Subject: Self-driving floor scrubber-dryer

We clean warehouses and shopping centres under contract. We run our own machines and pay our own repair crew, and night staff are hard to find. We want a battery scrubber-dryer that drives itself, washes hard floors and leaves them dry, bends included, at 1,500 m² an hour. We would take 150 a year.

It must turn round in a 1.4 m aisle and stay within 1,100 mm long, 850 mm wide, 1,200 mm high and 180 kg without water. Between halls it climbs ramps of 1 in 12 with its cleaning gear off the floor. Some halls have open loading docks: it must stop short of the edge, and for people, even if its computer hangs. IEC 63327 applies.

Taps are far apart, so it should clean and reuse its water. Rate it for 38 kg of fresh solution and 36 kg of recovered water. Our supply is 24 V. It may draw 1,200 W while cleaning, must work for at least an hour on a charge, and then goes to a 24 V, 30 A dock by itself.

It will be bumped every night, among water, grit and detergent. Whatever wears from week to week must come off without tools, and a knock should cost us one piece, not half the body. One person must be able to push a dead machine away.

We aim to pay about 25,000 euros each. You have the usual shop of a cleaning-machine maker: turning, milling, sheet metal, welding and coating in house. Your suppliers cover castings, extrusions, forgings, printed parts, every kind of plastic moulding, rubber, springs, electronics and standard drives.

## Design

## What the halls ask for

At 1.31 m/s a 454 mm scrubbing path covers 1.31 x 0.454 x 3,600 = 2,140 m²/h. The target needs 70% of that, which leaves 30% for overlaps and turns.

I budget 150 kg empty. Adding up the pieces gives nearer 158 kg before cables and hoses, so with 74 kg of water I size the running gear for 240 kg. On a 1 in 12 ramp that pulls back with 196 N, and rolling at 2% adds 47 N. On 250 mm wheels this is 243 x 0.125 / 2 = 15 N m a wheel.

## Turning in a 1.4 m aisle

Two driven wheels at the sides steer by their difference in speed, with two castors under the nose. The machine then turns about the middle of its axle. The farthest point is the nose, 603 mm away, so the circle is 1.21 m.

A single steered drive wheel would turn as tightly. But a 250 x 70 wheel sweeps a 260 mm circle ahead of the brushes, and it needs a steering drive as well.

Two 226 mm disc brushes stand side by side. One 454 mm disc would scrub the same width, but it is 228 mm longer fore and aft and would take the 981 mm machine past 1,100 mm.

## Water round a dry middle

The solution tank is a ring from 335 mm up, round a dry bay 320 mm wide. The battery, electronics and recovery tank stand in the bay. Stacking the solution above the recovery tank instead would put 38 kg of water more than 925 mm up, where it tips the machine most on a ramp. It would also block the way by which that tank and the battery lift out.

The recovery tank has 5 mm to the bay's walls on each side. A 45 mm deep rib stiffens each of these walls, and two hoop grooves stiffen the recovery tank against the fan's vacuum. Recovered water passes a basket, a settling sump, a screened pickup and two cartridges, then returns to the ring.

## Steel inside, replaceable skin outside

At 150 a year and this price, large injection or casting tools do not pay. The frame is S235 plate, laser-cut, partly bent, and welded. Both tanks, the upper housing and the skirt are rotationally moulded HDPE: cheap moulds, hollow shapes, and a material that survives knocks. That process asks for even walls, round corners and room for shrinkage, so the tank's fixing holes in the chassis are slots.

Small covers are sintered PA12, which needs no tool. The lid is vacuum-formed, and the rear cover is cut and bent hot. The front panel and the two fenders are injection moulded with 1 degree of draft. Those tools are the hardest to justify at this volume. I accept them for the pieces that need lamp pockets or thin, tough arches.

## Wheels that do not hang on the gearbox

Each wheel has a 250 W motor and a 30:1 gearbox, giving 21 N m against the 15 needed. Its 2 N m brake holds 60 N m at the wheel.

With half the gross mass on one wheel, 1,180 N acts 59 mm from the gearbox face. A 14 mm gearbox shaft would see 32 x 69.6 N m / (π x 14³) = 258 MPa of rotating bending before any bump. So a separate C45 axle runs in two 6005 bearings in an aluminium housing, and the shaft only turns it. The outer bearing carries 1,180 x 42.2 / 23.2 = 2.15 kN, about a third of its static rating. The gearbox's pilot is 10 mm long and ends 0.8 mm short of the inner bearing. Plate thickness and paint can shift the two by some tenths, and a pilot that touched would press on the bearing.

I estimate a third of the mass on the castors. If one hangs over a gap, the other carries 80 kg. With the centre of mass taken as 0.5 m up, braking at 2 m/s² adds 240 x 2 x 0.5 / 0.47 = 511 N, or 52 kg. So each castor is rated for 150 kg; one for 80 kg would have nothing left for braking. Its wheel is 56 mm high and swivels 7 mm under the bump edge.

## Brushes that follow the floor

The deck presses with its own weight, about 21 kg. At a friction of 0.4 and a mean radius of 93 mm, each brush needs 103 x 0.4 x 0.093 = 3.8 N m, and its motor gives 4.7.

Parallel links keep the deck level. A 750 N actuator lifts it through a crank. Its lever arm is shortest as the brushes leave the floor, 96 mm, and there it takes 206 x 160 / 96 = 343 N. The crank has a slot, so the lowered deck can sink 27 mm and rise 20 mm without the actuator.

## Drying behind the bends

The squeegee's rear blade spans about 730 mm. Even when the machine spins on the spot, its tips reach 395 mm from the axle's middle and the brushes only 386 mm. The squeegee swings 20 degrees each way between two springs.

Two aluminium arms lift it. Arms tilt what they carry, and parallel links here would need more pivots beside the wheels. Instead a gimbal lets the squeegee roll 2 degrees and pitch 4.6, and four small wheels set it to the floor. It leaves its open slots if it snags. The blades turn over and end for end, so each has four edges to wear.

## Stopping without the computer

A safety relay reads the stop button, bump edge, drop sensors, the low scanner's near field and both wheel encoders directly. It cuts motor torque itself, and the brakes close by springs.

With 0.1 s of delay and 2 m/s² of grip on a wet floor, the machine stops in 0.13 + 0.43 = 0.56 m. Only the drive wheels brake, and they keep 1,570 - 511 = 1,059 N, so this takes a friction of 480 / 1,059 = 0.45. Down a 1 in 12 ramp, with 1.18 m/s² left, it needs 0.13 + 0.73 = 0.86 m. So the two far drop sensors are set to watch the floor 1.0 m ahead of the castors; 0.7 m would do only on the level. In the machine's path that floor is up to 1.4 m from them, and they range 2 m. Their fields leave about 0.2 m unseen in the middle, far less than a dock's width.

The low scanner's near field also reaches 1.0 m ahead. In a 1.4 m aisle that would block each turn, as the circle leaves only 95 mm a side. So the scanner has a second field, 60 mm round the nose. The relay goes by it while neither wheel, nor the difference between them, is over 0.2 m/s. Straight on, the machine then stops in 0.02 + 0.02 = 0.04 m, even down the ramp. In a turn on the spot the nose swings at 0.1 x 603 / 227 = 0.27 m/s and stops in 0.03 + 0.02 = 0.05 m. A half turn beside a wall takes 7 s.

## Power, leads and hoses

Fan 300 W, brushes 300, pumps 60, electronics about 80 and traction about 120 make 860 W on the level, which leaves 340 W for losses. The battery holds 24 x 70 = 1,680 Wh.

Motor and charging leads run under the chassis plate, and signal leads from below climb the mast to the control board, with slack at the deck and the lid hinge. The control board sits under a hood with a foam seal where cables enter from above. Drives, wheels, castors, pumps, filters, sensors and actuators are bought.

## Building and mending it

The welded chassis is coated first. Then come the bench-built brush deck, the axle units, the squeegee lift, the control electronics and cradle, the solution tank over them, the motor drivers through the tank's front arch, the housing and head, the battery and recovery tank through the hatch, the lid, and the skirt and covers. Castors, wheels, brushes and squeegee go on last.

In each axle unit the outer bearing goes in first. The axle is pressed in while a tube backs that bearing's inner ring, and the inner bearing follows, so no press force crosses the balls.

In service, brushes hang on magnets and tip off. Thumb screws hold the blades and the rear cover, and the filter bowls behind it unscrew by hand.

## Check against the brief

- **Area rate:** 2,140 m²/h in theory; the working rate is to be tested.
- **Drying in bends:** the tips reach past the brushes. After a turn on the spot the squeegee wipes the inner floor only as the machine drives on, so this is to be tested. It then leaves 386 - 365 = 21 mm wet at the side, so the computer starts such turns only on dried floor, brushes up and water off. The 0.73 m from the brushes' front edge to the blade then stays unwashed, so its route crosses it again.
- **Aisle:** the 1.21 m circle fits, and the short near field leaves 35 mm a side for steering; to be tested.
- **Size:** met, 981 x 766 x 1,075 mm over bump edge, rollers and top scanner, and about 1,025 mm long with the squeegee swung fully to one side. Lifting moves it back by up to 60 mm more, still within 1,100 mm.
- **Mass:** about 158 kg before cables and hoses against 180; to be weighed.
- **Ramp:** met by motor and brake, 15 of 21 N m. The brushes lift 38 mm. The squeegee's tips rise under 20 mm before its gimbal tilts, and at the ramp's foot the floor comes about 16 mm nearer. A roll of 2 degrees lowers one tip by about 13 mm, so it can drag there, and the squeegee must be lifted higher.
- **Dock edges and people:** ahead, 0.56 m on the level and 0.86 m down a ramp fit 1.0 m of sight if a wet floor gives a friction of 0.45. That has to be measured; below about 0.4 the stop down a ramp no longer fits, and the speed limit must drop. In reverse, stopping for people is not met: without the computer, only a sonar on the control board's bus looks for them, so the relay needs a rear safety sensor. IEC 63327 is to be tested.
- **Water:** supports are rated for 38 and 36 kg. I estimate 32 L fresh and 25 L recovered when the float switches trip. That misses your figures by 6 and 11 L: will you accept it, or must the tanks grow? Filtering is to be tested.
- **Power:** met on the level by the sum above. All nameplates together make about 1,240 W, so full traction while scrubbing would exceed the limit. The control board therefore holds traction back once the two drivers report 1,060 W, since pumps and electronics take the other 140.
- **Run time and dock:** run time met, 1,680 / 1,200 = 1.4 h. Charging takes about 2.3 h at 30 A; finding the dock by itself is to be tested.
- **Weekly wear without tools:** met for taking off brushes, blades and filter bowls. The squeegee's four wheels are reset as the blades wear, so knurled nuts, 24 mm across, hold them; hexagon nuts would need a spanner. The battery's clamp has two screws.
- **One piece per knock:** met low down, by separate skirt, bumper, fenders and panel, but missed higher up. There the solution tank is itself the skin, so a hole costs the whole tank and the work of lifting the housing off it. Screw-on guards must shield it. Their shape has to be worked out, and a fixing that lets the tank grow and shrink.
- **Pushing it dead:** one handle lifts both brakes; the push is to be tested. Rolling takes 47 N on the level, and brushes left down add 206 x 0.4 = 82 N; squeegee and gearbox drag must be added.
- **Water, grit and detergent:** not shown. Lip seals guard the axles, and the battery is IP65, but protection classes for drives and actuators have to be agreed with their suppliers.
- **Price:** not costed. Rotational moulding, laser-cut plate, sintered small covers and bought drives serve it.

One weak spot remains. The actuators' driver chips may overheat under steady load. I rely on strokes of under 3 s, and that needs a test.

## Still open

The model that follows has neither the solution tank's guards, nor larger tanks, nor the rear safety sensor, nor a higher squeegee lift. The tests of stopping and turning hold up its release.

design.py (build123d, millimetres) builds the pieces and their assembly, and ends with product, the parts list, where each made piece names the folder of its shop programs. Its other words: bodies: what moves as one, the first standing still; joins: how the copies of a body hold; joints: a tree, each at 0 in the pose drawn; stops: copies that meet at the end of a range; loops: pins that close a linkage; couples: gears, screws, belts and cables; rolls: how it runs on the floor; springs: their two ends; cables: drawn only; order: each copy with the way it comes from, and how far; show: about six seconds of the product at work; along: threaded on before the wire is fixed; carries: the load of its use; yearly: how many are made in a year; spec: the ratings, loads, sizes and flows of such a product; drives: what moves each axis; tools: tool points with their payload. Part 1 of 7:

FILE: design.py
"""Autonomous floor scrubber-dryer. The nose points to -y, the robot's right side to -x."""
import functools
import math

from build123d import *


SIDES = (-1, 1)  # right, left
X, Y, Z = Vector(1, 0, 0), Vector(0, 1, 0), Vector(0, 0, 1)
UP, DOWN = (Align.CENTER, Align.CENTER, Align.MIN), (Align.CENTER, Align.CENTER, Align.MAX)
BLOCK, THICK, PLATE, SHEET, THIN, BAND = 12.7, 6.35, 4.76, 3.04, 1.9, 1.21  # stock sheet
CLEAR = {3: 3.4, 4: 4.5, 5: 5.5, 6: 6.6, 8: 9, 10: 11, 12: 12.5}  # clearance holes by thread
PILOT = {2.9: 2.3, 4.2: 3.3, 5.5: 4.4}  # pilot holes for thread-forming screws
DRAFT, SHELL = 1, 3  # of injection mouldings; the wall of moulded and sintered covers
TIGHT = 0.04  # knurls and raised grooves stand 0.15 proud of their hole; drawn as a plain oversize of this much
INSERT_D, INSERT_FLANGE = 9, (18, 1.5)  # holes for M6 inserts in polyethylene; one that goes through a wall has a flange behind it
BOSS_DEEP, BOSS_DOME, BOSS_ROOT, TAPPING_INSERT = 16, 3.5, 2, (10, 12)  # in the solution tank the hole is blind, and the insert cuts its own thread


def sin(degrees):
    return math.sin(math.radians(degrees))


def cos(degrees):
    return math.cos(math.radians(degrees))


def tan(degrees):
    return math.tan(math.radians(degrees))


def on(point, way=Z, x_dir=None):
    """A place at a point, with its z along a way."""
    return Location(Plane(origin=point, x_dir=x_dir, z_dir=way))


def sunk(places, depth):
    """The same places, further along their -z."""
    return [at * Pos(0, 0, -depth) for at in places]


def behind(places, depth):
    """The same places on the far side of a wall, turned over."""
    return [at * Pos(0, 0, -depth) * Rot(180, 0, 0) for at in places]


def round_nose(centre_y, radius, angle, z):
    """A place on an upright cylinder, an angle away from the nose; z points outward and y up."""
    return on((radius * sin(angle), centre_y - radius * cos(angle), z), (sin(angle), -cos(angle), 0), (cos(angle), sin(angle), 0))


def pair(half):
    """The corners of a symmetric outline, from those of its +x half."""
    return half + [(-p[0], *p[1:]) for p in half[::-1] if p[0]]


def outline(corners):
    """A face from corners (u, v) or (u, v, radius)."""
    with BuildSketch() as sketch:
        turning = sum(a[0] * b[1] - a[1] * b[0] for a, b in zip(corners, corners[1:] + corners[:1]))
        Polygon(*[p[:2] for p in corners[::1 if turning > 0 else -1]], align=None)
        for u, v, *radius in corners:
            if radius and radius[0]:
                fillet(sketch.vertices().sort_by_distance((u, v, 0))[0], radius[0])
    return sketch.sketch.face()


def plan(nose_y, nose_r, turn, half, back, corner=0, inset=0):
    """A plan view: a round nose over twice `turn` degrees, crowned flanks that widen to `half`, a straight back."""
    nose_r, half, back = nose_r - inset, half - inset, back - inset
    x, y = nose_r * sin(turn), nose_y - nose_r * cos(turn)
    crown = (half - x) / (1 - sin(turn))
    widest = y + crown * cos(turn)
    with BuildSketch() as sketch:
        with BuildLine():
            ThreePointArc((-x, y), (0, nose_y - nose_r), (x, y))
            RadiusArc((x, y), (half, widest), -crown)
            Polyline((half, widest), (half, back), (-half, back), (-half, widest))
            RadiusArc((-half, widest), (-x, y), -crown)
        make_face()
        if corner:
            fillet(sketch.vertices().group_by(Axis.Y)[-1], corner - inset)
    return sketch.sketch.face()


def prism(face, plane, start, end):
    """A face laid on a plane and drawn from start to end along the plane's normal."""
    return Solid.extrude(plane.offset(start) * face, plane.z_dir * (end - start))


def upright(face, z0, z1):
    return prism(face, Plane.XY, z0, z1)


def across(face, x0, x1):
    """A side view (y, z) drawn along x."""
    return prism(face, Plane.YZ, x0, x1)


def lengthwise(face, y0, y1):
    """A front view (x, z) drawn along y."""
    return prism(face, Plane.XZ, -y1, -y0)


def drafted(face, plane, start, end):
    """A prism that narrows from start to end by the draft of a mould."""
    wires = [(plane.offset(depth) * inside(face, abs(depth - start) * tan(DRAFT))).outer_wire() for depth in (start, end)]
    return Solid.make_loft(wires, ruled=True)


def oblong(wide, high, corner):
    return outline(pair([(wide / 2, s * high / 2, corner) for s in SIDES]))


def drill(places, d, depth, lead=0):
    """Holes in the part being built, from `lead` above each place to `depth` below it."""
    with Locations(*sunk(places, -lead)):
        Cylinder(d / 2, depth + lead, align=DOWN, mode=Mode.SUBTRACT)


def creases(part):
    """The edges at which faces meet at an angle."""
    faces_at = {}
    for face in part.faces():
        for edge in face.edges():
            faces_at.setdefault(edge, []).append(face)
    return ShapeList(e for e, f in faces_at.items() if len(f) == 2 and f[0].normal_at(e @ 0.5).get_angle(f[1].normal_at(e @ 0.5)) > 3)


def rims(part):
    """The creases, joined into loops."""
    return Wire.combine(creases(part))


def inside(face, inset):
    """A face drawn in all round."""
    return Face(face.outer_wire().offset_2d(-inset)) if inset else face


def spun(profile):
    """A body of revolution about z, from corners (radius, z) or (radius, z, fillet)."""
    return Solid.revolve(Plane.XZ * outline(profile), 360, Axis.Z)


def folded(path, thickness):
    """The section of a strip that lies to the right of a path, bent at an inner radius of one thickness."""
    ways = [(Vector(b) - Vector(a)).normalized() for a, b in zip(path, path[1:])]
    near, far = [], []
    for (u, v), a, b in zip(path, ways[:1] + ways, ways + ways[-1:]):
        turn, aside = round(a.cross(b).Z), Vector(a.Y + b.Y, -a.X - b.X) * (thickness / (1 + a.dot(b)))
        near.append((u, v, (0, 1, 2)[turn] * thickness))
        far.append((u + aside.X, v + aside.Y, (0, 2, 1)[turn] * thickness))
    return outline(near + far[::-1])


def sector(inner, outer, first, last):
    """Part of a ring in plan, between two angles from +y toward +x."""
    with BuildSketch() as sketch:
        with BuildLine():
            arcs = [CenterArc((0, 0), radius, 90 - last, last - first) for radius in (inner, outer)]
            for end in (0, 1):
                Line(arcs[0] @ end, arcs[1] @ end)
        make_face()
    return sketch.sketch.face()


def windows(*openings):
    """Rounded openings (u, v, wide, high, corner) in the sketch being drawn."""
    for u, v, wide, high, corner in openings:
        with Locations((u, v)):
            RectangleRounded(wide, high, corner, mode=Mode.SUBTRACT)


def right_hand(part):
    with BuildPart() as other:
        add(part.mirror(Plane.YZ))
    return other.part


# ---------------------------------------------------------------- sizes of the skin
NOSE_Y, LEAN = -150, 6  # centre of the nose in plan; the back leans forward
FLOOR_Z, SHOULDER_Z, TONGUE_Z, TOWER_Z = 335, 728, 840, 830  # solution tank
TANK_HALF, TANK_BACK, TANK_CORNER, TANK_WALL, TANK_BEVEL, TANK_EDGE = 258, 380, 130, 6, 23, 9
TANK_PLAN = (NOSE_Y, 250, 85, TANK_HALF, 450)
TONGUE = [(104, SHOULDER_Z, 36), (81, TONGUE_Z, 42)]
TOWER = [(140, SHOULDER_Z, 25), (184, TOWER_Z, 45)]
PORTAL = [(139, FLOOR_Z, 22), (130, 522, 34)]  # the arch that the front panel closes
FLANK_FOOT, FLANK_TOP = (94, FLOOR_Z), (64, 650)  # the tank's edge beside the hose groove
BAY_HALF, BAY_FRONT, BAY_BACK = 160, -215, 258  # dry bay
RIB_Y, RIB_HIGH, RIB_DEEP, RIB_TIP, RIB_ROOT, RIB_MOUTH = -68, 345, 45, 13, 10, 12  # a rib stiffens each wall of the bay; it leans like the back, and so draws with the mould
BACK = on((0, TANK_BACK, FLOOR_Z), (0, cos(LEAN), sin(LEAN)), -X)  # on the leaning back; y runs up it
FILLER_AT, FILLER_HOLE, FILLER_MOUTH = BACK * Pos(-85, 415), 44, 68  # on the left, so that spills miss the charge pads and the key
FILLER_STUB, FILLER_RISE, FILLER_NECK = 62, 60, 96  # the neck leaves the wall, turns up, and opens into a deep cup behind the grip
FILLER_TOP = FILLER_AT * Pos(0, 0, FILLER_STUB) * Rot(-FILLER_RISE, 0, 0) * Pos(0, 0, FILLER_NECK)
FILLER_LEDGE, FILLER_CUP, BASKET_SIZE = 20, (63, 66), (54, 44)  # a basket screen hangs on a ledge under the cap; bores and depths
BREATHER_AT, BREATHER_D, BREATHER_RISE = BACK * Pos(0, 450) * Rot(0, 0, 90), 15, 70  # lets the air out while the tank fills; it ends above the filler's lip

HOUSING_WALL, RIM_Z, TOP_Z, BROW_Z = 4, 967, 984, 934
HOUSING_HALF, HOUSING_BACK, HOUSING_CORNER = 238, 312, 125
HEAD_PLAN = (-177, 204, 76, HOUSING_HALF)
CROWN_PLAN = (-26, 205, 76, 215, 262, 110)
CHEEK_FOOT, CHEEK_TOP = (-78, SHOULDER_Z), (-188, 936)  # the housing's slanted front
CHEEK_BEVEL, BEVEL_X = 50, (218, 208)  # a facet runs up each of its edges: its angle, and where it leaves the front at foot and top
HOUSING_REAR = on((0, HOUSING_BACK, SHOULDER_Z), (0, cos(LEAN), sin(LEAN)), -X)
HATCH = [(186, -176, 110), (186, 244, 80)]  # recovery tank and battery lift out through it
WELL = [(163, -92, 20), (163, 260, 62)]  # opening in the housing's floor
SIDE_WINDOW = [(-128, 937, 10), (160, 941, 7), (130, 920, 8), (94, 839, 10), (-72, 827, 12)]
CAMERA_WINDOW, WINDOW_DEPTH_X = [(-28, 731.5, 7), (88, 731.5, 7), (88, 766, 9), (-28, 766, 9)], 212
CAMERA_Y, CAMERA_TONGUE = 24, 4
SIDE_CAMERAS = [on((s * 268, CAMERA_Y, 742), (s * cos(42), 0, sin(42)), Y) for s in SIDES]
HOUSING_SCREWS = [on((s * 182, CAMERA_Y + d, SHOULDER_Z + HOUSING_WALL + CAMERA_TONGUE)) for s in SIDES for d in (-30, 42)]
BULKHEAD_SCREWS = [on((s * x, CHEEK_TOP[0] + HOUSING_WALL, 953), Y) for s in SIDES for x in (110, 160)]
BULKHEAD_HOLE = 7.5  # under wide washers, so that the housing can grow against the steel mast
BULKHEAD_WAYS, BULKHEAD_WAY_D = [on((s * 45, CHEEK_TOP[0], 957), -Y) for s in SIDES], 24
HANDLE_HALF, HANDLE_CHEEK, GRIP_D, GRIP_WALL, GRIP_SEAT, GRIP_AT = 189, 38, 34.925, 2, 26, (386, 916)
HANDLE_SIDE = [(230, 984), (316, 972, 60), (430, 926, 32), (340, 866, 40), (230, 846)]
HANDLE_CORNERS = [HOUSING_REAR * Pos(s * (HOUSING_HALF - HOUSING_CORNER), 0, -HOUSING_CORNER) * Rot(0, s * 27, 0) for s in SIDES]  # left, right; y runs up the corner's axis
HANDLE_SCREWS = [at * Pos(0, v, HOUSING_CORNER - HOUSING_WALL) * Rot(180, 0, 0) for at in HANDLE_CORNERS for v in (152, 188, 224)]
HANDLE_PLATES, HANDLE_PLATE = [at * Pos(0, 235) * Rot(90, 0, 0) for at in HANDLE_CORNERS], (12, 99)  # back the wall: half angle and height
HINGE_SIZE, HINGE_PITCH, HINGE_LEAF, HINGE_BARREL = 60, 36, 7, 16
HINGES, HINGE_PLATE = [HOUSING_REAR * Pos(s * 60, 243) for s in SIDES], HOUSING_REAR * Pos(0, 0, -HOUSING_WALL)
HINGE_SCREWS = {row: [at * Pos(s * HINGE_PITCH / 2, v * HINGE_PITCH / 2, HINGE_LEAF) for at in HINGES for s in SIDES] for row, v in (("fixed", -1), ("moving", 1))}

LID_PLAN, LID_Z, LID_WALL, LID_DRAFT = (-15, 203, 86, 205, 250, 105), 996, 2.75, 12
LID_WINDOW = [(104, 58, 12), (104, 204, 12)]
PULL_AT, PULL_SIZE, PULL_DEEP, PULL_LIP = Pos(85, -108, LID_Z), (80, 50, 10), 28, 18  # flush pull near the lid's tip
STOP_AT, START_AT = on((0, -20, LID_Z + 2)), on((0, -158, LID_Z))
STOP_HOLE, START_HOLE = 22.3, 19.2
BRACE_HALF, BRACE_W, BRACE_H = 192, 52, 24  # a channel under the lid carries the stop button across the hatch, onto the housing's rim
SCREEN_Y, SCREEN_Z, SCREEN_SIZE, SCREEN_BACK = 131, 988, (186, 124, 6), (128, 88, 12)  # its flange lies on the floor of a shallow well, and its back passes through
SCREEN_GASKET, SCREEN_GAP = (9, 3), 2  # width and thickness; the screen's feet stop the squeeze at a third
SCREEN_AT, SCUPPER, SCUPPER_WALL = Pos(0, SCREEN_Y, SCREEN_Z), (12, 5), 2.5  # the well drains through a duct to the back of the housing
SCREEN_SCREWS = [on((s * 75, SCREEN_Y + d, SCREEN_Z - 3), -Z) for s in SIDES for d in (-37.5, 37.5)]

VISOR_Y, VISOR_R, VISOR_TURN, VISOR_WALL = -178, 199, 86, 3
EYE_BAR, EYE_PITCH, EYE_BOARD = (88, 13), 17, (36, 108)
EYES = [round_nose(VISOR_Y, VISOR_R, s * 36, 840) for s in SIDES]
EYE_DEPTH, EYE_SCREW_V = 15, 49
CHEEK_SLANT = math.degrees(math.atan2(CHEEK_FOOT[0] - CHEEK_TOP[0], CHEEK_TOP[1] - CHEEK_FOOT[1]))
CHEEK = on((0, *CHEEK_FOOT), (0, cos(CHEEK_SLANT), sin(CHEEK_SLANT)))  # z points into the housing
POST_SLANT = math.degrees(math.atan(tan(CHEEK_SLANT) / sin(VISOR_TURN)))
VISOR_POSTS = [round_nose(VISOR_Y, VISOR_R - VISOR_WALL, s * VISOR_TURN, 822) * Pos(s * 42.5, 0) * Rot(0, 0, 90 - s * (90 - POST_SLANT)) for s in SIDES]  # y runs along the cheek
VISOR_SCREWS = [at * Pos(0, v * 70, VISOR_WALL) for at in VISOR_POSTS for v in SIDES]
VISOR_TAB = (26, 24, 2)  # spreads a screw's load on the acrylic
POST_SCREWS = [CHEEK * Pos(*tuple((CHEEK.inverse() * at * Pos(0, v * 45, -9)).position)[:2], HOUSING_WALL) for at in VISOR_POSTS for v in SIDES]

LIDAR_AT, LIDAR_D, LIDAR_TOP = on((0, -299, 993)), 94, 1075
COLLAR = [(11, 19, -1.5), (11, 19, 0.3), (4, 8, 2), (0, 2, 5)]  # rings round its foot: ahead of its axis, outside its case, over the pod
HEAD_Z, CHIN_HALF, CHIN_Z, CHIN_Y, POD_WALL = 945, 58, 892, -415, 2
CAMERA_DIP = 15  # the front camera looks down, and sees the floor from 0.95 m on
FRONT_CAMERA, CAMERA_SIZE = on((0, CHIN_Y + 6, 930), (0, -cos(CAMERA_DIP), -sin(CAMERA_DIP)), X), (88, 24, 24)
FAR_SIZE = (64, 14, 14)
FAR_SENSORS = [Pos(s * 93, -387.5, 957.5) * Rot(0, 0, s * 30) * Rot(0, -s * 13, 0) * Rot(138, 0, 0) for s in SIDES]
POD_SCREWS = [on((s * 38, y, HEAD_Z - PLATE), -Z) for s in SIDES for y in (-335, -262)]
BROW_SCREWS = [on((s * 92, y, HEAD_Z - PLATE), -Z) for s in SIDES for y in (-320, -235)]
LIDAR_SCREWS = [LIDAR_AT * Pos(s * 24, 0, -6) * Rot(180, 0, 0) for s in SIDES]

SHROUD_Z, SHROUD_HALF, SHROUD_WALL, SHROUD_END = 303, 250, 4, 40
SHROUD_ROWS = [(70, -76, 350, 32), (320, -137, 260, 32)]  # height; centre, radius and half angle of the nose, which is squarer at the foot
SLOT_FLOOR, SLOT_CEILING, SLOT_R, SLOT_FLAT = 150, 274, 208, -322
RAMP_FROM, RAMP, LAMP_RUN = 60, 62, 53  # the slot runs out to the flank from this angle round the nose
PANEL_HALF, PANEL_R, PANEL_BACK, LEDGE = 158, 252, -320, 14
PANEL_CREASE, PANEL_BROW = 492, 14  # above this height the panel's face leans back
PANEL_SIDE = [(54, 199, 22), (93, SLOT_CEILING, 20), (PANEL_HALF, SLOT_CEILING), (PANEL_HALF, SHROUD_Z), (135, SHROUD_Z + 4, 18), (125, 514, 30)]
PANEL_SCREWS = [on((s * 73, PANEL_BACK - SHELL, 467), -Y) for s in SIDES]
HEADLIGHT, HEADLIGHT_LENS, HEADLIGHT_RIM = on((0, -410, 318), -Y, X), (140, 37), (174, 76)
AMBER_BAR, AMBER_LENS = on((0, -402, 244), -Y, X), (104, 13)
HEADLIGHT_DEEP, AMBER_DEEP, LAMP_WAY = 40, 20, 12
HEADLIGHT_SCREWS = [HEADLIGHT * Pos(s * 50, 0, -HEADLIGHT_DEEP - SHELL) * Rot(180, 0, 0) for s in SIDES]
AMBER_SCREWS = [AMBER_BAR * Pos(s * 35, 0, -AMBER_DEEP - SHELL) * Rot(180, 0, 0) for s in SIDES]
SONARS = [round_nose(NOSE_Y, SLOT_R, s * 51, 216) for s in SIDES]
CORNER_LAMPS = [on((s * (SLOT_R * sin(RAMP_FROM) + LAMP_RUN * sin(RAMP)), NOSE_Y - SLOT_R * cos(RAMP_FROM) + LAMP_RUN * cos(RAMP), 214), (s * cos(RAMP), -sin(RAMP), 0)) for s in SIDES]
NEAR_SENSOR, SOUND_HOLE = on((-72, SLOT_FLAT, 192), -Y, X), round_nose(NOSE_Y, SLOT_R, -39, 198)
LOW_LIDAR = on((0, -380, SLOT_FLOOR))
SENSOR_STEMS = [*SONARS, *CORNER_LAMPS, NEAR_SENSOR, LOW_LIDAR]
SERVICE_Z, SERVICE_WINDOW = 129, (76, 18)
SHROUD_FLOOR = [(178, -368, 60), (178, -196), (238, -196, 7), (238, 200)]  # opening underneath

CASTOR_TOP = 76
BUMPER_Z, BUMPER_H, BUMPER_HALF, BUMPER_END = CASTOR_TOP + THICK, 25.4, 259, -184
BUMPER_NOSE, BUMPER_R = -428, 395
BUMPER_Y = BUMPER_NOSE + BUMPER_R  # centre of the nose's arc
CASTOR_R, CASTOR_TRAIL, CASTOR_TURN = 28, 22, -78
CASTORS = [Pos(s * 209, -331, CASTOR_TOP) * Rot(0, 0, CASTOR_TURN) for s in SIDES]
BUMPER_SCREWS = [on((s * x, y, CASTOR_TOP), -Z) for s in SIDES for x, y in ((62, -388), (208, -262))]
DROP_SENSORS = [Pos(s * 135, -368, CASTOR_TOP) * Rot(0, 0, s * 22) * Rot(180, 0, 0) for s in SIDES]  # each watches the floor 190 ahead of a castor, for turns and for creeping at 0.3 m/s, which stops in 55

WHEEL_Y, WHEEL_R, WHEEL_X, WHEEL_W = 163, 125, 227, 70
ARCH_R, FLARE_AT, FLARE_R, FLARE_X, FLARE_BEVEL = 135, (145, 124), 158, 255, 3
FRAME_X = 168  # inner face of the chassis' side plates
FRAME_OUT = FRAME_X + PLATE
FENDER_SCREWS = [on((s * (FRAME_OUT + SHELL), WHEEL_Y - 120 * cos(a), WHEEL_R + 120 * sin(a)), s * X) for s in SIDES for a in (25, 105)]

COVER_WALL, COVER_FOOT, COVER_TOP = 3, (142, 353), (113, 651)  # rear cover
COVER_SCREWS = [BACK * Pos(s * 85, v) for s in SIDES for v in (75, 270)]
WING_X, KEEPER_W, PRONG, PRONG_PLAY, CLEAT_H = TANK_HALF - COVER_WALL, 14, (8, 16), 0.3, 16  # cleats inside each wing's front corners slide over prongs on the chassis
KEEPERS = [Pos(0, y, z) * Rot(0, 90 - 90 * s, 0) for s in SIDES for y, z in ((144, 366), (121, 614))]
CHARGE_AT, CHARGE_WINDOW, CHARGE_NOSE = BACK * Pos(0, 130), (100, 44), 10
KEY_SWITCH, KEY_NOTCH = BACK * Pos(0, 76, -COVER_WALL), (3.2, 13)  # the notch keeps the switch from turning
REAR_SONAR, SONAR_SIZE = BACK * Pos(0, 200, -COVER_WALL), (58, 30)  # for reversing to the dock
TANK_SCREW_X, TANK_SCREW_Y = 198, (-190, -22)
TANK_SCREWS = [on((s * TANK_SCREW_X, y, FLOOR_Z - THICK), -Z, (s * TANK_SCREW_X, y - sum(TANK_SCREW_Y) / 2, 0)) for s in SIDES for y in TANK_SCREW_Y]  # each x points away from their middle
TANK_SLOT, TANK_WASHER = (14, 8), (6.4, 17, 3)  # the slots point the same way, and take up 1.8% more or less shrinkage
CROSSOVER, OUTLET_HOLE = [on((s * 204, 14, FLOOR_Z), -Z, -s * X) for s in SIDES], 20  # joins the tank's two legs
FEED_OUTLET, EMPTYING_OUTLET = on((-195, 56, FLOOR_Z), -Z, Y), on((-223, 44, FLOOR_Z), -Z, Y)
RETURN_AT = on((195, 116, FLANK_TOP[1] + (116 - FLANK_TOP[0]) * tan(LEAN)), (0, sin(LEAN), -cos(LEAN)), (0, cos(LEAN), sin(LEAN)))
TANK_FLOAT_AT, FULL_FLOAT_AT = on((BAY_HALF, -130, 365), -X), on((BAY_HALF, -150, 704), -X)  # empty and full


# ---------------------------------------------------------------- sizes of the running gear
UNDERSIDE = FLOOR_Z - THICK
RIM_R, RIM_FOOT, RIM_END = 228, 305, -4  # the dark band between shroud and tank
CHASSIS_PLAN = [(RIM_R, NOSE_Y), (RIM_R, RIM_END), (178, RIM_END, 6), (178, 140, 6), (232, 140, 3), (232, 382, 110)]
CHASSIS_WAYS = [(0, -229, 200, 22, 10), (0, -191, 80, 16, 7), (73, 200, 60, 104, 26), (-95, 150, 70, 70, 20),
                (-6, 244, 80, 26, 12)]  # cables, hoses and the fan's exhaust
BUSHED_WAYS, BUSHED_WAY_D = [Pos(-92, -187, FLOOR_Z), Pos(-150, 316, FLOOR_Z)], 20  # safety leads and brush hose
DECK_ARCH, FRAME_FRONT, FRAME_FOOT = (-212, 45, 140), -256, 66
CROSS_Y, CROSS_Z = (-250, 212), (120, 215)  # cross plates
GUARD_X, GUARD_Y, GUARD_Z, RAIL = 247, (-282, -22), 49, 9
EDGE_T, EDGE_Z, EDGE_END, EDGE_PITCH = 16, 63, -305, 32  # the orange bump edge switches after 3; it leads the bumper by 12 at the nose and by 7 at the flanks
EDGE_RAIL, CASTOR_PLATE_R = 2.66, 388  # a steel rail backs the edge over its whole height
EDGE_LEAD = round_nose(BUMPER_Y, CASTOR_PLATE_R + EDGE_RAIL, 0, 70)
REAR_DROP_SENSOR, RELEASE, RELEASE_PULL = on((100, 362, UNDERSIDE), -Z, -X), on((-100, 345, UNDERSIDE), -Z, -X), 25  # under the tail; the handle lifts both brakes
RELEASE_ARM = 57  # from a brake's axis to its Bowden cable

DRIVES = [on((s * FRAME_X, WHEEL_Y, WHEEL_R), s * X, s * Y) for s in SIDES]  # z runs outward along the axle
DRIVE_BOLT, DRIVE_FLANGE, SPIGOT = 38, 8, 10
SHAFT_D, SHAFT_Z, KEY_W, KEY_L, KEY_TOP, KEY_Z = 14, (7.5, 32), 5, 22, 9, 19.3  # gearbox shafts, with keys to DIN 6885 A
SHAFT_TIP = SHAFT_Z[1] - 1
AXLE_Z = (SHAFT_Z[0] + 0.3, SHAFT_TIP - 0.3)  # the axle floats on its shaft, since each has bearings of its own
BEARING_BORE, BEARING_D, BEARING_W = 25, 47, 12  # 6005-2RS
BEARING_Z, SEAL_Z, SEAL_BORE, SEAL_W = (10.8, 34), 47, 30, 7  # lip seal 30 x 47 x 7
CIRCLIP_T, CIRCLIP_GROOVE, CIRCLIP_SLOT = 1.2, 23.9, 1.3  # DIN 471 25 x 1.2
HOUSING_D, HOUSING_NOSE, HOUSING_END = 126, 62, 54.5  # axle housing
HUB_Z, HUB_D, HUB_T, HUB_PILOT, HUB_END, HUB_BORE, HUB_BOLT_R, DISC = 66, 88, 9, 40, 74, 20, 33, 4
TYRE_Z, TYRE_SEAT = WHEEL_X - FRAME_X, 66
TYRE_BEAD = [(TYRE_SEAT + 4, 8), (TYRE_SEAT, 8)]  # the rim's rib that the tyre is moulded over
DRIVE_BOLTS = [Pos(u * DRIVE_BOLT, v * DRIVE_BOLT, PLATE + DRIVE_FLANGE) for u in SIDES for v in SIDES]
WHEEL_BOLTS = [Rot(0, 0, 18 + 72 * k) * Pos(HUB_BOLT_R, 0, HUB_Z + DISC) for k in range(5)]
KEY_AT, SHAFT_END = on((KEY_TOP - KEY_W, 0, KEY_Z), X, Z), Pos(0, 0, SHAFT_TIP)
GEARBOX_L, STATOR_L, BRAKE_L, ENCODER_L = 62, 58, 22, 14
WHEEL_RATIO, BRUSH_RATIO = 30, 11

BRUSH_X, BRUSH_Y, BRUSH_D, BRUSH_CLEAR = 114, -85, 226, 38  # deck raised
DECK_Z, DECK_R, DECK_PILOT = 92, 120, 50  # the deck's own weight, 21 kg, presses the brushes down
DECK_TOP = DECK_Z + BLOCK
BRUSHES = [on((s * BRUSH_X, BRUSH_Y, DECK_TOP), -Z, X) for s in SIDES]  # z runs down the shaft
BRUSH_BOLTS = [Rot(0, 0, 45 + 90 * k) * Pos(38, 0, BLOCK) for k in range(4)]
BRUSH_TOP, BRUSH_HUB_D, BRUSH_HUB_T, BRUSH_PILOT, LUG_R, LUG_D = 27, 84, 10, 34, 32, 8
DRIVE_LUGS, MAGNETS = ([Rot(0, 0, first + 120 * k) * Pos(LUG_R, 0, BRUSH_TOP) for k in range(3)] for first in (0, 60))
PILOT_END, PILOT_TIP, PILOT_BORE, LUG_PROUD, LUG_HOLE = 43, 24, 19, 6, 10  # the pilot's cone finds the brush, and short pointed pins let it tilt off
MAGNET_D, MAGNET_T, WATER_R = 12, 4, 62
NOZZLES = [on((s * BRUSH_X, BRUSH_Y - WATER_R, DECK_TOP), Z, -s * X) for s in SIDES]
JET_D = 1.5  # equal jets share the solution between the brushes
LINK, LINK_W, LINK_RISE, LINK_Y, LINK_Z = 160, 30, 8, 75, (130, 195)  # parallel links
CHEEK_X, TUBE_D, TUBE_WALL, TUBE_AT = 32, 25.4, 2, 55
LINK_X = CHEEK_X + BLOCK + 2.5  # a bush's flange, and 1.5 of play a side for welding and coating
LINKS = [Pos(0, LINK_Y, z) * Rot(-LINK_RISE, 0, 0) for z in LINK_Z]  # each link runs toward its -y
DECK_PINS = [(LINK_Y - LINK * cos(LINK_RISE), z + LINK * sin(LINK_RISE)) for z in LINK_Z]
HANGER_PINS = [(LINK_Y, z) for z in LINK_Z]
HANGER_Z, HANGER_Y, HANGER_HALF = UNDERSIDE - THICK, (68, 209), 52
HANGER_SCREWS = [on((s * 16, y, FLOOR_Z)) for s in SIDES for y in (92, 140)]
# Each actuator runs from end switch to end switch. At the one its pin holds the tool up by the end of a slot; at the other it stands near the slot's middle, and the tool floats.
# The deck's is drawn at its inner switch: the bristles touch after 24, and at 40 the deck can sink 27 and rise 20.
RAM, STROKE, RAM_TUBE = 153, 40, 108  # between the pins at the inner end switch
LUG, FLOAT, FLOAT_EYE, RAM_EYE = 24, 28, 22, 20
CRANK_PIN = (40, HANGER_Z - LUG)
DECK_RAM = on((0, CRANK_PIN[0] + RAM, CRANK_PIN[1]), -Y, Z)
DECK_DROP = LINK_RISE + math.degrees(math.asin(BRUSH_CLEAR / LINK - sin(LINK_RISE)))  # the links' turn until the bristles touch

ARM_X, ARM_T, ARM_ROUND, PIVOT, GUIDE = 259.2, 19.05, 5, (232, 334), (130, 334)
BEAM_Z, FOOT_BOLT, TOE = 105, (347, 120), (ARM_X + 7.5, 417, 134)
TRIM = 4  # rubber springs under the toes; with the foot bolts slack, the toe knobs pitch the beam 0.8 degrees a turn, until the gimbal stands in the middle of its range
ARM_SIDE = [(109, 355, 20), (253, 355, 20), (253, 316, 16), (238, 303, 10), (398, 149, 12), (398, 134, 7), (432, 134, 6), (432, BEAM_Z + TRIM, 6), (326, BEAM_Z + TRIM, 8), (322, 154, 25), (160, 307, 20), (109, 313, 20)]
BRACKET_X, BRACKET_Z, BRACKET_Y = ARM_X - 3, (286, 350), (108, 256)  # a bush's flange, and 2 of play a side for welding and coating
SLEEVE_D, SLEEVE_L, GUIDE_SLOT = 12, 12, (-12, 13)  # the slot is open at its top, and ends well past the lifted pose
BEAM_PLAN = [(28, 250, 18), (56, 338, 30), (225, 338, 30), (245, 322, 10), (ARM_X + ARM_T, 322, 4), (ARM_X + ARM_T, 430, 4), (235, 430, 10), (200, 408, 30), (40, 408, 20), (20, 426, 8)]
ARM_PINS = [on((s * (ARM_X + ARM_T), *at), s * X) for at in (PIVOT, GUIDE) for s in SIDES]
FOOT_BOLTS = [on((s * (ARM_X + ARM_T), *FOOT_BOLT), s * X) for s in SIDES]
TOE_KNOBS = [Pos(s * TOE[0], *TOE[1:]) for s in SIDES]
RAM_RISE = 20
SQUEEGEE_RAM = on((0, CROSS_Y[1] + PLATE + LUG, 168), (0, cos(RAM_RISE), sin(RAM_RISE)), (0, sin(RAM_RISE), -cos(RAM_RISE)))
SQUEEGEE_OUT = 12  # its rod is drawn so far out, where it starts to lift; from the inner end switch the whole squeegee can sink 12 and rise 14, and stays flat on the floor
RAMS, RODS = [DECK_RAM, SQUEEGEE_RAM], [DECK_RAM, SQUEEGEE_RAM * Pos(0, 0, SQUEEGEE_OUT)]
HORN_PIN, HORN_FOOT = (RODS[1] * Pos(0, 0, RAM)).position, (356, 420)
SWING_Y, SWING, SWING_PIN, SWING_PIN_D, STOP_R, SWING_HUB = 330, 20, 40, 16, 60, (28, 36)
SWING_HALF, SWING_ENDS = 41, (248, 424)
CARRIER_PLAN = [(SWING_HALF + 3, 434, 6), (SWING_HALF + 3, 319, 8), (86, 319, 16), (86, 420, 40), (140, 482, 14), (140, 520, 12), (96, 520, 12), (66, 480, 20)]  # forks round the swing plate
ARC_Y, ARC_HALF = 116, 61  # the blades' centre and half angle
FRONT_R, REAR_R, FRONT_BLADE, REAR_BLADE = 394, 416, 3, 3
CHANNEL_R = (FRONT_R + REAR_R) / 2
WALL_Z, BLADE_H, BAND_Z, SQUEEGEE_Z = 18, 52, (18, 50), 54
BLADE_HOLE_Z = BLADE_H / 2  # a blade turns over and end for end, and so has four edges to wear
SQUEEGEE_TOP = SQUEEGEE_Z + THICK
SWING_TOP = SQUEEGEE_TOP + PLATE
SQUEEGEE = Pos(0, ARC_Y, 0)
# A gimbal under the swing plate lets the squeegee roll and pitch, so that its own four wheels set it to the floor. The plates meet the block's top as its stops
GIMBAL_Y, GIMBAL_SIZE, GIMBAL_GAP, GIMBAL_TAP = 400, (101.6, SWING_PIN - 3, 25.4), 1.45, 16
GIMBAL_AT = Pos(0, GIMBAL_Y, SQUEEGEE_TOP - GIMBAL_GAP - GIMBAL_SIZE[2] / 2)
ROLL_PIN, TRUNNIONS = GIMBAL_AT * on((0, -SWING_PIN / 2, 0), Y), [GIMBAL_AT * on((s * GIMBAL_SIZE[0] / 2, 0, 0), s * X) for s in SIDES]
CARRIER_X = GIMBAL_SIZE[0] / 2 + LINK_X - CHEEK_X - BLOCK  # the carrier's lugs have the same play as the deck's links


def on_arc(radius, angle, z, inward=False):
    """A place on the squeegee's arc, an angle from its middle; z points along the radius."""
    return on((radius * sin(angle), radius * cos(angle), z), Vector(sin(angle), cos(angle), 0) * (-1 if inward else 1), Z)


def over_arc(radius, angle, z):
    return Pos(radius * sin(angle), radius * cos(angle), z)


BAND_ANGLES = [s * a for s in SIDES for a in (8, 25, 42, 58)]
FRONT_SCREWS = [on_arc(FRONT_R - FRONT_BLADE - BAND, a, BLADE_HOLE_Z, True) for a in BAND_ANGLES]
REAR_SCREWS = [on_arc(REAR_R + REAR_BLADE + BAND, a, BLADE_HOLE_Z) for a in BAND_ANGLES]
ENDS = [Rot(0, 0, -s * ARC_HALF) * on((0, CHANNEL_R, 0), s * X, s * Y) for s in SIDES]  # the channel's two ends; y is up
FLAP_SCREWS = [Pos(0, v, SHEET + REAR_BLADE) for v in (30, 46)]  # on each end
ROLLERS, ROLLER_D, ROLLER_H = [over_arc(400, s * 59, SQUEEGEE_TOP) for s in SIDES], 80, 19  # they stand 10 outside plate and flaps
BOSS_D, BOSS_H, ROLLER_BORE, ROLLER_SEAT = 64, 14.8, 14, 12.5
SUPPORTS, SUPPORT_R = [over_arc(454, s * 35, SQUEEGEE_Z) for s in SIDES], 18
LEADS = [Pos(s * 70, 335, SQUEEGEE_TOP) for s in SIDES]  # two more wheels, under the carrier's horns
BLADE_BEND, FORK_Z, JAM_NUT = 2.5, 44, 4  # the blades bend so far, with about 60 N, before the wheels touch; as they wear, each fork goes up by as much as 6 between its two nuts
SUPPORT_AXLE, SUPPORT_STEM, LEAD_STEM = SUPPORT_R + BLADE_BEND - FORK_Z, 30, 35
HAND_NUT_D, HAND_NUT = 24, 12  # both nuts of a fork are knurled, and turn by hand
KNOBS = [over_arc(CHANNEL_R, s * 17, SWING_TOP) for s in SIDES]
PORT_AT, PORT_SLOT, PORT_H, SUCTION_BORE = over_arc(CHANNEL_R, 0, SQUEEGEE_TOP), (60, 14), 66, 38
PORT_SCREWS = [PORT_AT * Pos(s * 42, -2, 5) for s in SIDES]
SPRING_ENDS, POST_D, POST_L, SPRING_D, SPRING_WIRE = ((32, 398), (148, 388)), 8, 28, 14, 1.6
SPRING_Z, SPRING_L = (BEAM_Z + SQUEEGEE_TOP) / 2, math.dist(*SPRING_ENDS) - POST_D
POSTS = [on((s * SPRING_ENDS[0][0], SPRING_ENDS[0][1], SQUEEGEE_TOP)) for s in SIDES] + [on((s * SPRING_ENDS[1][0], SPRING_ENDS[1][1], BEAM_Z), -Z) for s in SIDES]
SPRINGS = [on((s * SPRING_ENDS[0][0], SPRING_ENDS[0][1], SPRING_Z), (s * (SPRING_ENDS[1][0] - SPRING_ENDS[0][0]), SPRING_ENDS[1][1] - SPRING_ENDS[0][1], 0)) * Pos(0, 0, POST_D / 2) for s in SIDES]
SWING_SCREW, SWING_STOP = (on((0, y, BEAM_Z - THICK), -Z) for y in (SWING_Y, SWING_Y - STOP_R))

# ---------------------------------------------------------------- sizes of what the covers hide
MAST_Y, MAST_HALF, MAST_DEEP, MAST_TOP = -208, 112, 30, 914


def mast_front(x, z, out=0):
    return on((x, MAST_Y - out, z), -Y, X)


def mast_rear(x, z, out=0):
    return on((x, MAST_Y + PLATE + out, z), Y, -X)


MAST_WAYS, WAY_D = [mast_front(s * x, z) for x, z in ((66, 502), (60, 890)) for s in SIDES], 34
HEAD_SCREWS, HEAD_FOOT = [mast_front(s * x, 860, PLATE) for s in SIDES for x in (24, 92)], 842
HEAD_SET = 6  # slots let the head be set so far up or down, to the moulded housing
HEAD_PLATE = [(52, -353, 10), (106, -326, 8), (106, -150)]
COMPUTER = on((0, -300, HEAD_Z - PLATE), -Z, X)
DRIVERS, CONTACTOR, FUSE = [mast_front(s * 50, 418) for s in SIDES], mast_rear(-62, 436), on((0, -285, FLOOR_Z), Z, X)  # the fuses lie behind the front panel
CONVERTER, SAFETY_RELAY = mast_rear(62, 775), mast_rear(-62, 775)
BOARD_SIZE, BOARD_T, STANDOFF, STANDOFF_D = (160, 100), 1.6, 10, 4.2
BOARD_AT = mast_rear(0, 630, STANDOFF - PLATE)
BOARD_HOLES = [Pos(u * (BOARD_SIZE[0] / 2 - 5), v * (BOARD_SIZE[1] / 2 - 5)) for u in SIDES for v in SIDES] + [Pos(0, v * 25) for v in SIDES]
BOARD_FACE, PLUG_ROWS, EYE_PLUG = (BOARD_AT * Pos(0, 0, BOARD_T)).position.Y, (590, 670), (0, 36)
PLUGS = {  # x and z of the control board's sockets
    **{name: (x, PLUG_ROWS[0]) for name, x in (("valve", -54), ("solution pump", -42), ("motor drivers", -18), ("junction box", 6), ("doser", 18), ("recycling pump", 30), ("squeegee actuator", 42), ("deck actuator", 54))},
    **{name: (x, PLUG_ROWS[1]) for name, x in (("safety relay", -60), ("right eye", -36), ("sump float", -24), ("computer", -12), ("start", 0), ("full float", 12), ("left eye", 36), ("converter", 60))},
    "supply": (72, 620), "tank float": (72, 648)}
HOOD_HALF, HOOD_Y, HOOD_Z, HOOD_WALL = MAST_HALF - PLATE - 0.7, -154, (555, 846), 2.5  # keeps water off board, safety relay and converter; open below
HOOD_SCREWS = [mast_rear(s * 96, 700, 4) for s in SIDES]
SEAL_DEEP, SEAL_H, SEAL_Y = 24, 12, -192  # the foam strip through which cables come in from above; the hood squeezes it by a quarter
SEAL_WAYS = {"stop": -72, "far drop": -58, "right eye": -36, "sump float": -24, "computer": -12, "start": 0, "left eye": 22, "converter": 54}
EYE_BOARDS = sunk(EYES, EYE_DEPTH + BOARD_T)
EYE_HOLES = [Pos(0, s * EYE_SCREW_V) for s in SIDES]
JUNCTION = on((0, CROSS_Y[0], 200), -Y, X)
BATTERY_SIZE, BATTERY_Y, CLAMP_W, CLAMP_FOOT, CLAMP_LIP = (290, 190, 185), -55, 70, 26, 40
BATTERY_AT = Pos(0, BATTERY_Y, FLOOR_Z)
BATTERY_PLUG, PLUG_SOCKET, PLUG_HIGH, PLUG_CATCH = BATTERY_AT * Pos(0, -65, BATTERY_SIZE[2]), (60, 26, 22), 45, 12  # stands between hood and recovery tank, and pulls straight up by hand
BATTERY_GRIP = (120, 76, 36)  # a pocket in its top, with a bar to lift it by
CLAMP_SCREWS = [BATTERY_AT * Pos(s * 22, BATTERY_SIZE[1] / 2 + 16, THIN) for s in SIDES]
BATTERY_STOPS = [BATTERY_AT * Rot(0, 0, turn) * Pos(0, BATTERY_SIZE[side] / 2 + 1) for turn, side in ((90, 0), (180, 1), (270, 0))]
BUFFERS, BUFFER_D = [BATTERY_AT * Pos(s * 90, 10, BATTERY_SIZE[2]) for s in SIDES], 40  # carry the front of the recovery tank
CRADLE_Z, CRADLE_Y, CRADLE_HALF, CRADLE_LEG, CRADLE_FOOT = 535, (72, 252), 148, 26, 30
CRADLE_LEGS = [on((s * (CRADLE_HALF - CRADLE_LEG / 2), y, FLOOR_Z), Z, -v * X) for s in SIDES for y, v in zip(CRADLE_Y, SIDES)]  # each foot points toward its -y
CRADLE_BOLT = Pos(0, -20, PLATE)
CRADLE_SCREWS = [at * CRADLE_BOLT for at in CRADLE_LEGS]
SUMP_HALF, SUMP_Y, SUMP_TOP, SUMP_WALL, SUMP_CORNER, SUMP_EDGE = 155, (-85, 242), 925, 6, 55, 14  # recovery tank
SUMP_RIBS, SUMP_RIB = (660, 785), (30, 14)  # hoop grooves stiffen its walls against the vacuum: heights; width and depth
MOUTH = [(105, -3, 25), (105, 207, 25)]
GASKET, GASKET_GAP, HATCH_T = 4, 2.8, 6
HATCH_KNOBS = [on((s * 130, 102, SUMP_TOP + GASKET_GAP + HATCH_T)) for s in SIDES]
FAN_AT, SUCTION_AT = on((-66, 150, CRADLE_Z - PLATE), -Z, X), on((74, 172, CRADLE_Z))
FAN_INLET, EXHAUST_AT, EXHAUST_D = 44, (-84, 68), 34
FAN_SEAL = (39, 57, 2)  # a lip that grips the standpipe, 25 above its end, and so seals while the tank's floor lifts under vacuum
PIPE_D, PIPE_WALL, PIPE_Z, GROMMET_HOLE = 40, 2, (505, 880), 48
PIPES = [Pos(at.position.X, at.position.Y, 0) for at in (FAN_AT, SUCTION_AT)]
DRAIN_AT, DRAIN_BORE, DRAIN_D, DRAIN_HOLE, DRAIN_FLANGE, DRAIN_L = on((112, 116, CRADLE_Z), -Z, X), 32, 38, 28, 48, 42  # the outlet is flush with the tank's floor
PICKUP_AT, PICKUP_RISE, PICKUP_SCREEN = on((26, 188, CRADLE_Z), -Z, Y), 75, (34, 90)  # recycled water is drawn through a screen, above the sludge

SUMP_FLOAT_AT = on((-60, SUMP_Y[0], 840), -Y)  # trips 15 below the level at which the ball shuts off the fan's air
UPRIGHT_X = 162  # filters, strainer and detergent hang outside the uprights, and lie open once the rear cover is off
UPRIGHT_OUT, UPRIGHT_SIDE = UPRIGHT_X + PLATE, [(96, FLOOR_Z), (290, FLOOR_Z), (290, 630, 20), (96, 630, 6), (96, 560, 10), (150, 560, 20), (150, 470, 20), (96, 470, 10)]  # a hand reaches the drain's clamp through the bite
FILTER_Z, FILTER_Y, FILTER_D, FILTER_OUT, VALVE_Z, VALVE_Y = 540, (172, 262), 76, 39, 600, (180, 250)
FILTER_X = UPRIGHT_OUT + FILTER_OUT


def on_upright(s, y, z):
    return on((s * UPRIGHT_OUT, y, z), s * X, s * Y)


CARTRIDGES, DOSER = [on_upright(1, y, FILTER_Z) for y in FILTER_Y], on_upright(-1, FILTER_Y[1], FILTER_Z)
STRAINER, VALVE = (on_upright(-1, y, VALVE_Z) for y in VALVE_Y)
PORT_OUT = 28  # from an upright to the hoses that run along it
COCK, COCK_LONG, COCK_OUT = on_upright(-1, 118, 440), 64, 42  # shuts the solution tank off ahead of the strainer
FILTER_PORT, PORT_THREAD = on((6, 20, PORT_OUT), Y), (13.16, 1.337, 9)  # G1/4, in the top of a cartridge's head
CHECK_VALVES, CHECK_LONG = [at * FILTER_PORT for at in CARTRIDGES], 32  # out of the first, into the second; both tanks' 0.035 bar can open neither, so the bowls come off with the tanks full
PUMPS = [on((s * 62, 304, FLOOR_Z), Z, -s * X) for s in SIDES]  # solution, recycling
REAR_UPRIGHT, REAR_SIZE = BACK * Pos(0, 0, -COVER_WALL - PLATE), (204, 335)
CHARGE_BASE = CHARGE_AT * Pos(0, 0, -COVER_WALL - PLATE) * Rot(0, 180, 0)
POST_SIZE = (24, 482)
HOSE_X, HOSE_D, HOSE_BORE, HOSE_TILT, HOSE_BEND, CUFF_D = 247, 24, 19, 5.4, 22, 27
DRAIN_X, DRAIN_BEND, DRAIN_CUFF, CLIP_X, CLIP_POST_D, CLIP_TAP = 218, 55, 42, 205, 12.7, 8
# The drain hose, 1.2 m long, drops through the chassis plate, runs back under it, and rises outside the left rear corner to a clip on the handle, above the water in its tank
DRAIN_WAY, DRAIN_WAY_D = Pos(DRAIN_AT.position.X, DRAIN_AT.position.Y, FLOOR_Z), 46
DRAIN_LOW, DRAIN_TAIL, DRAIN_RISER = 272, (146, 410), 430
CUFFS = [on((s * x, y, z), (0, -sin(tilt), cos(tilt)), -s * X) for s, (x, y, z, tilt) in zip(SIDES, ((HOSE_X, 104, 590, HOSE_TILT), (DRAIN_X, 336, 900, LEAN)))]
CLIP_FEET = (HOSE_X - CLIP_X, DRAIN_X - HANDLE_HALF)
CLIP_SCREWS = [at * Pos(foot - 3, 0, 0) * Rot(0, -90, 0) for at, foot in zip(CUFFS, CLIP_FEET)]
ELBOW_RISE = 18  # from the tank's wall to an elbow's barb
TANK_ELBOWS, FLOAT_SWITCHES = [*CROSSOVER, FEED_OUTLET, RETURN_AT], [TANK_FLOAT_AT, FULL_FLOAT_AT, SUMP_FLOAT_AT]
FITTINGS = [*TANK_ELBOWS, EMPTYING_OUTLET, *FLOAT_SWITCHES[:2], BREATHER_AT], [PICKUP_AT, SUMP_FLOAT_AT]  # in the solution tank; in the recovery tank
STEM_D, GROMMET_L, GROMMET_RIM = 16, 10, 2.5  # a fitting's stem squeezes its grommet by a fifth
HOSE_CLAMP, DRAIN_CLAMP = EMPTYING_OUTLET * on((22, 0, ELBOW_RISE), X, Y), DRAIN_AT * Pos(0, 0, 20) * Rot(0, 0, 20)

FEET = {"computer": [(u * 62, v * 20) for u in SIDES for v in SIDES], "driver": [(0, -58), (0, 58)], "switch": [(-32, 0), (32, 0)], "box": [(0, -45), (0, 45)],
        "junction": [(-62, 0), (62, 0)], "pump": [(u, v * 30) for u in (-15, 35) for v in SIDES], "head": [(-16, 0), (16, 0)], "drop": [(-18, 0), (18, 0)], "release": [(-24, 0), (24, 0)],
        "fan": [(76 * cos(a), 76 * sin(a)) for a in (20, 140, 260)], "charge": [(-62, 0), (62, 0)]}
FOOT = 4  # thickness of a bought unit's flange


def feet(kind, *units, lift=FOOT):
    """Where the screws of bought units stand."""
    return [at * Pos(u, v, lift) for at in units for u, v in FEET[kind]]


MAST_SCREWS, FUSE_SCREWS = feet("switch", CONTACTOR) + feet("box", CONVERTER, SAFETY_RELAY), feet("switch", FUSE)
DROP_SCREWS, TAIL_SCREWS = feet("drop", *DROP_SENSORS), feet("drop", REAR_DROP_SENSOR) + feet("release", RELEASE)
DRIVER_SCREWS, PUMP_SCREWS, REAR_UNIT_SCREWS = feet("driver", *DRIVERS), feet("pump", *PUMPS), feet("charge", CHARGE_BASE)
FILTER_SCREWS = behind(feet("head", *CARTRIDGES, COCK, STRAINER, VALVE, DOSER, lift=0), PLATE)
STANDOFFS = sunk([BOARD_AT * hole for hole in BOARD_HOLES], STANDOFF)
TANK_INSERTS = sunk(TANK_SCREWS, THICK) + sunk(HOUSING_SCREWS, HOUSING_WALL + CAMERA_TONGUE)
SHROUD_INSERTS = sunk(BUMPER_SCREWS, THICK + BUMPER_H)
SUMP_INSERTS = sunk(HATCH_KNOBS, GASKET_GAP + HATCH_T)
GROMMETS = [at * on((0, 0, CRADLE_Z), -Z) for at in PIPES]
TANK_HOLES = [(FITTINGS[0], OUTLET_HOLE), ([FILLER_AT], FILLER_HOLE)]
HOUSING_HOLES = [(sunk(HOUSING_SCREWS, CAMERA_TONGUE), CLEAR[6]), (BULKHEAD_SCREWS, BULKHEAD_HOLE), (POST_SCREWS, CLEAR[4]), (BULKHEAD_WAYS, BULKHEAD_WAY_D), (HANDLE_SCREWS, CLEAR[6]),
                 (sunk(HINGE_SCREWS["fixed"], HINGE_LEAF), CLEAR[6])]
SHROUD_HOLES = [(SHROUD_INSERTS, INSERT_D), (SENSOR_STEMS, CLEAR[12]), ([SOUND_HOLE], 9)]
SUMP_HOLES = [(SUMP_INSERTS, INSERT_D), (FITTINGS[1], OUTLET_HOLE), (GROMMETS, GROMMET_HOLE), ([DRAIN_AT], DRAIN_HOLE)]


# ---------------------------------------------------------------- tanks and covers
def drum(inset=0):
    """The grey body's wall from floor to tower, with its leaning back."""
    with BuildPart() as body:
        add(upright(plan(*TANK_PLAN, inset=inset), FLOOR_Z + inset, 850))
        split(bisect_by=Plane(BACK).offset(-inset), keep=Keep.BOTTOM)
        fillet(body.faces().sort_by(Axis.Y)[-1].edges().filter_by(Axis.X, reverse=True), TANK_CORNER - inset)
    return body.part


def under_tank():
    """From the side: what lies under the tank and behind its flanks."""
    ceiling = FLANK_TOP[1] + (450 - FLANK_TOP[0]) * tan(LEAN)
    return outline([(*FLANK_FOOT, 14), (*FLANK_TOP, 32), (450, ceiling), (450, 300), (-450, 300), (-450, FLOOR_Z)])


def boss_body(wall=0, proud=0):
    """The domed core pin of an insert's blind hole, or the wall that closes over it."""
    r, foot = INSERT_D / 2 + wall, -BOSS_DEEP - wall
    return spun([(0, proud), (r, proud), (r, foot, BOSS_DOME + wall), (0, foot)])


def tank_rib(grow=0):
    """The mould's core for both ribs: open at the floor, drafted, and rounded at its top."""
    side = outline(pair([(RIB_TIP + (RIB_HIGH + 50) * tan(DRAFT), -50), (RIB_TIP, RIB_HIGH, RIB_TIP - 1)]))
    with BuildPart() as rib:
        add(across(Pos(RIB_Y, FLOOR_Z) * Rot(0, 0, LEAN) * inside(side, -grow), -BAY_HALF - RIB_DEEP - grow, BAY_HALF + RIB_DEEP + grow))
        split(bisect_by=Plane.XY.offset(300))
        fillet([e for e in creases(rib.part) if e.center().Z > FLOOR_Z], RIB_ROOT + grow)
    return rib.part


def bay_core(grow=0):
    with BuildPart() as bay:
        add(upright(inside(outline(pair([(BAY_HALF, BAY_FRONT, 40), (BAY_HALF, BAY_BACK, 60)])), -grow), 300, 900))
        add(tank_rib(grow))
        fillet([e for e in creases(bay.part) if FLOOR_Z < e.center().Z < SHOULDER_Z], RIB_MOUTH - grow)
    return bay.part


@functools.cache
def solution_tank_body(inset=0):
    above = outline([(-450, SHOULDER_Z), *TOWER, (450, TOWER_Z), (450, 900), (-450, 900)])
    tongue, portal = outline(pair([(170, 680), (170, SHOULDER_Z), *TONGUE])), outline(pair([(300, 300), (300, FLOOR_Z), *PORTAL]))
    with BuildPart() as body:
        add(drum(inset))
        add([across(inside(side, -inset), -300, 300) for side in (above, under_tank())], mode=Mode.SUBTRACT)
        add(lengthwise(inside(tongue, inset), -450, -190) & drum(inset))
        add(lengthwise(inside(portal, -inset), -450, -100), mode=Mode.SUBTRACT)
        add(bay_core(inset), mode=Mode.SUBTRACT)
        shoulder = max(rims(body.part), key=lambda w: w.bounding_box().max.Z + w.bounding_box().max.X)
        chamfer(shoulder.edges(), TANK_BEVEL - 0.6 * inset)
        for rim in rims(body.part):
            fillet(rim.edges(), TANK_EDGE - inset)
    with BuildPart() as pocketed:  # blind bosses for the inserts: the wall closes over pins in the mould, and no fixing pierces it
        add(body.part, clean=False)
        add([at * boss_body(inset, 1) for at in TANK_INSERTS], mode=Mode.SUBTRACT, clean=False)
        if inset:  # the melt rounds each boss's root
            circles = pocketed.edges().filter_by(GeomType.CIRCLE).filter_by(lambda e: abs(e.radius - INSERT_D / 2 - inset) < 0.01)
            fillet([e for e in circles if any((e.arc_center - at.position).length < inset + 1 for at in TANK_INSERTS)], BOSS_ROOT)
    return pocketed.part


def make_solution_tank():
    with BuildPart() as tank:
        add(solution_tank_body(), clean=False)
        add(solution_tank_body(TANK_WALL), mode=Mode.SUBTRACT, clean=False)
        add([at * Solid.make_cylinder(d / 2, 9, Plane.XY.offset(-8)) for places, d in TANK_HOLES for at in places], mode=Mode.SUBTRACT, clean=False)
    return tank.part
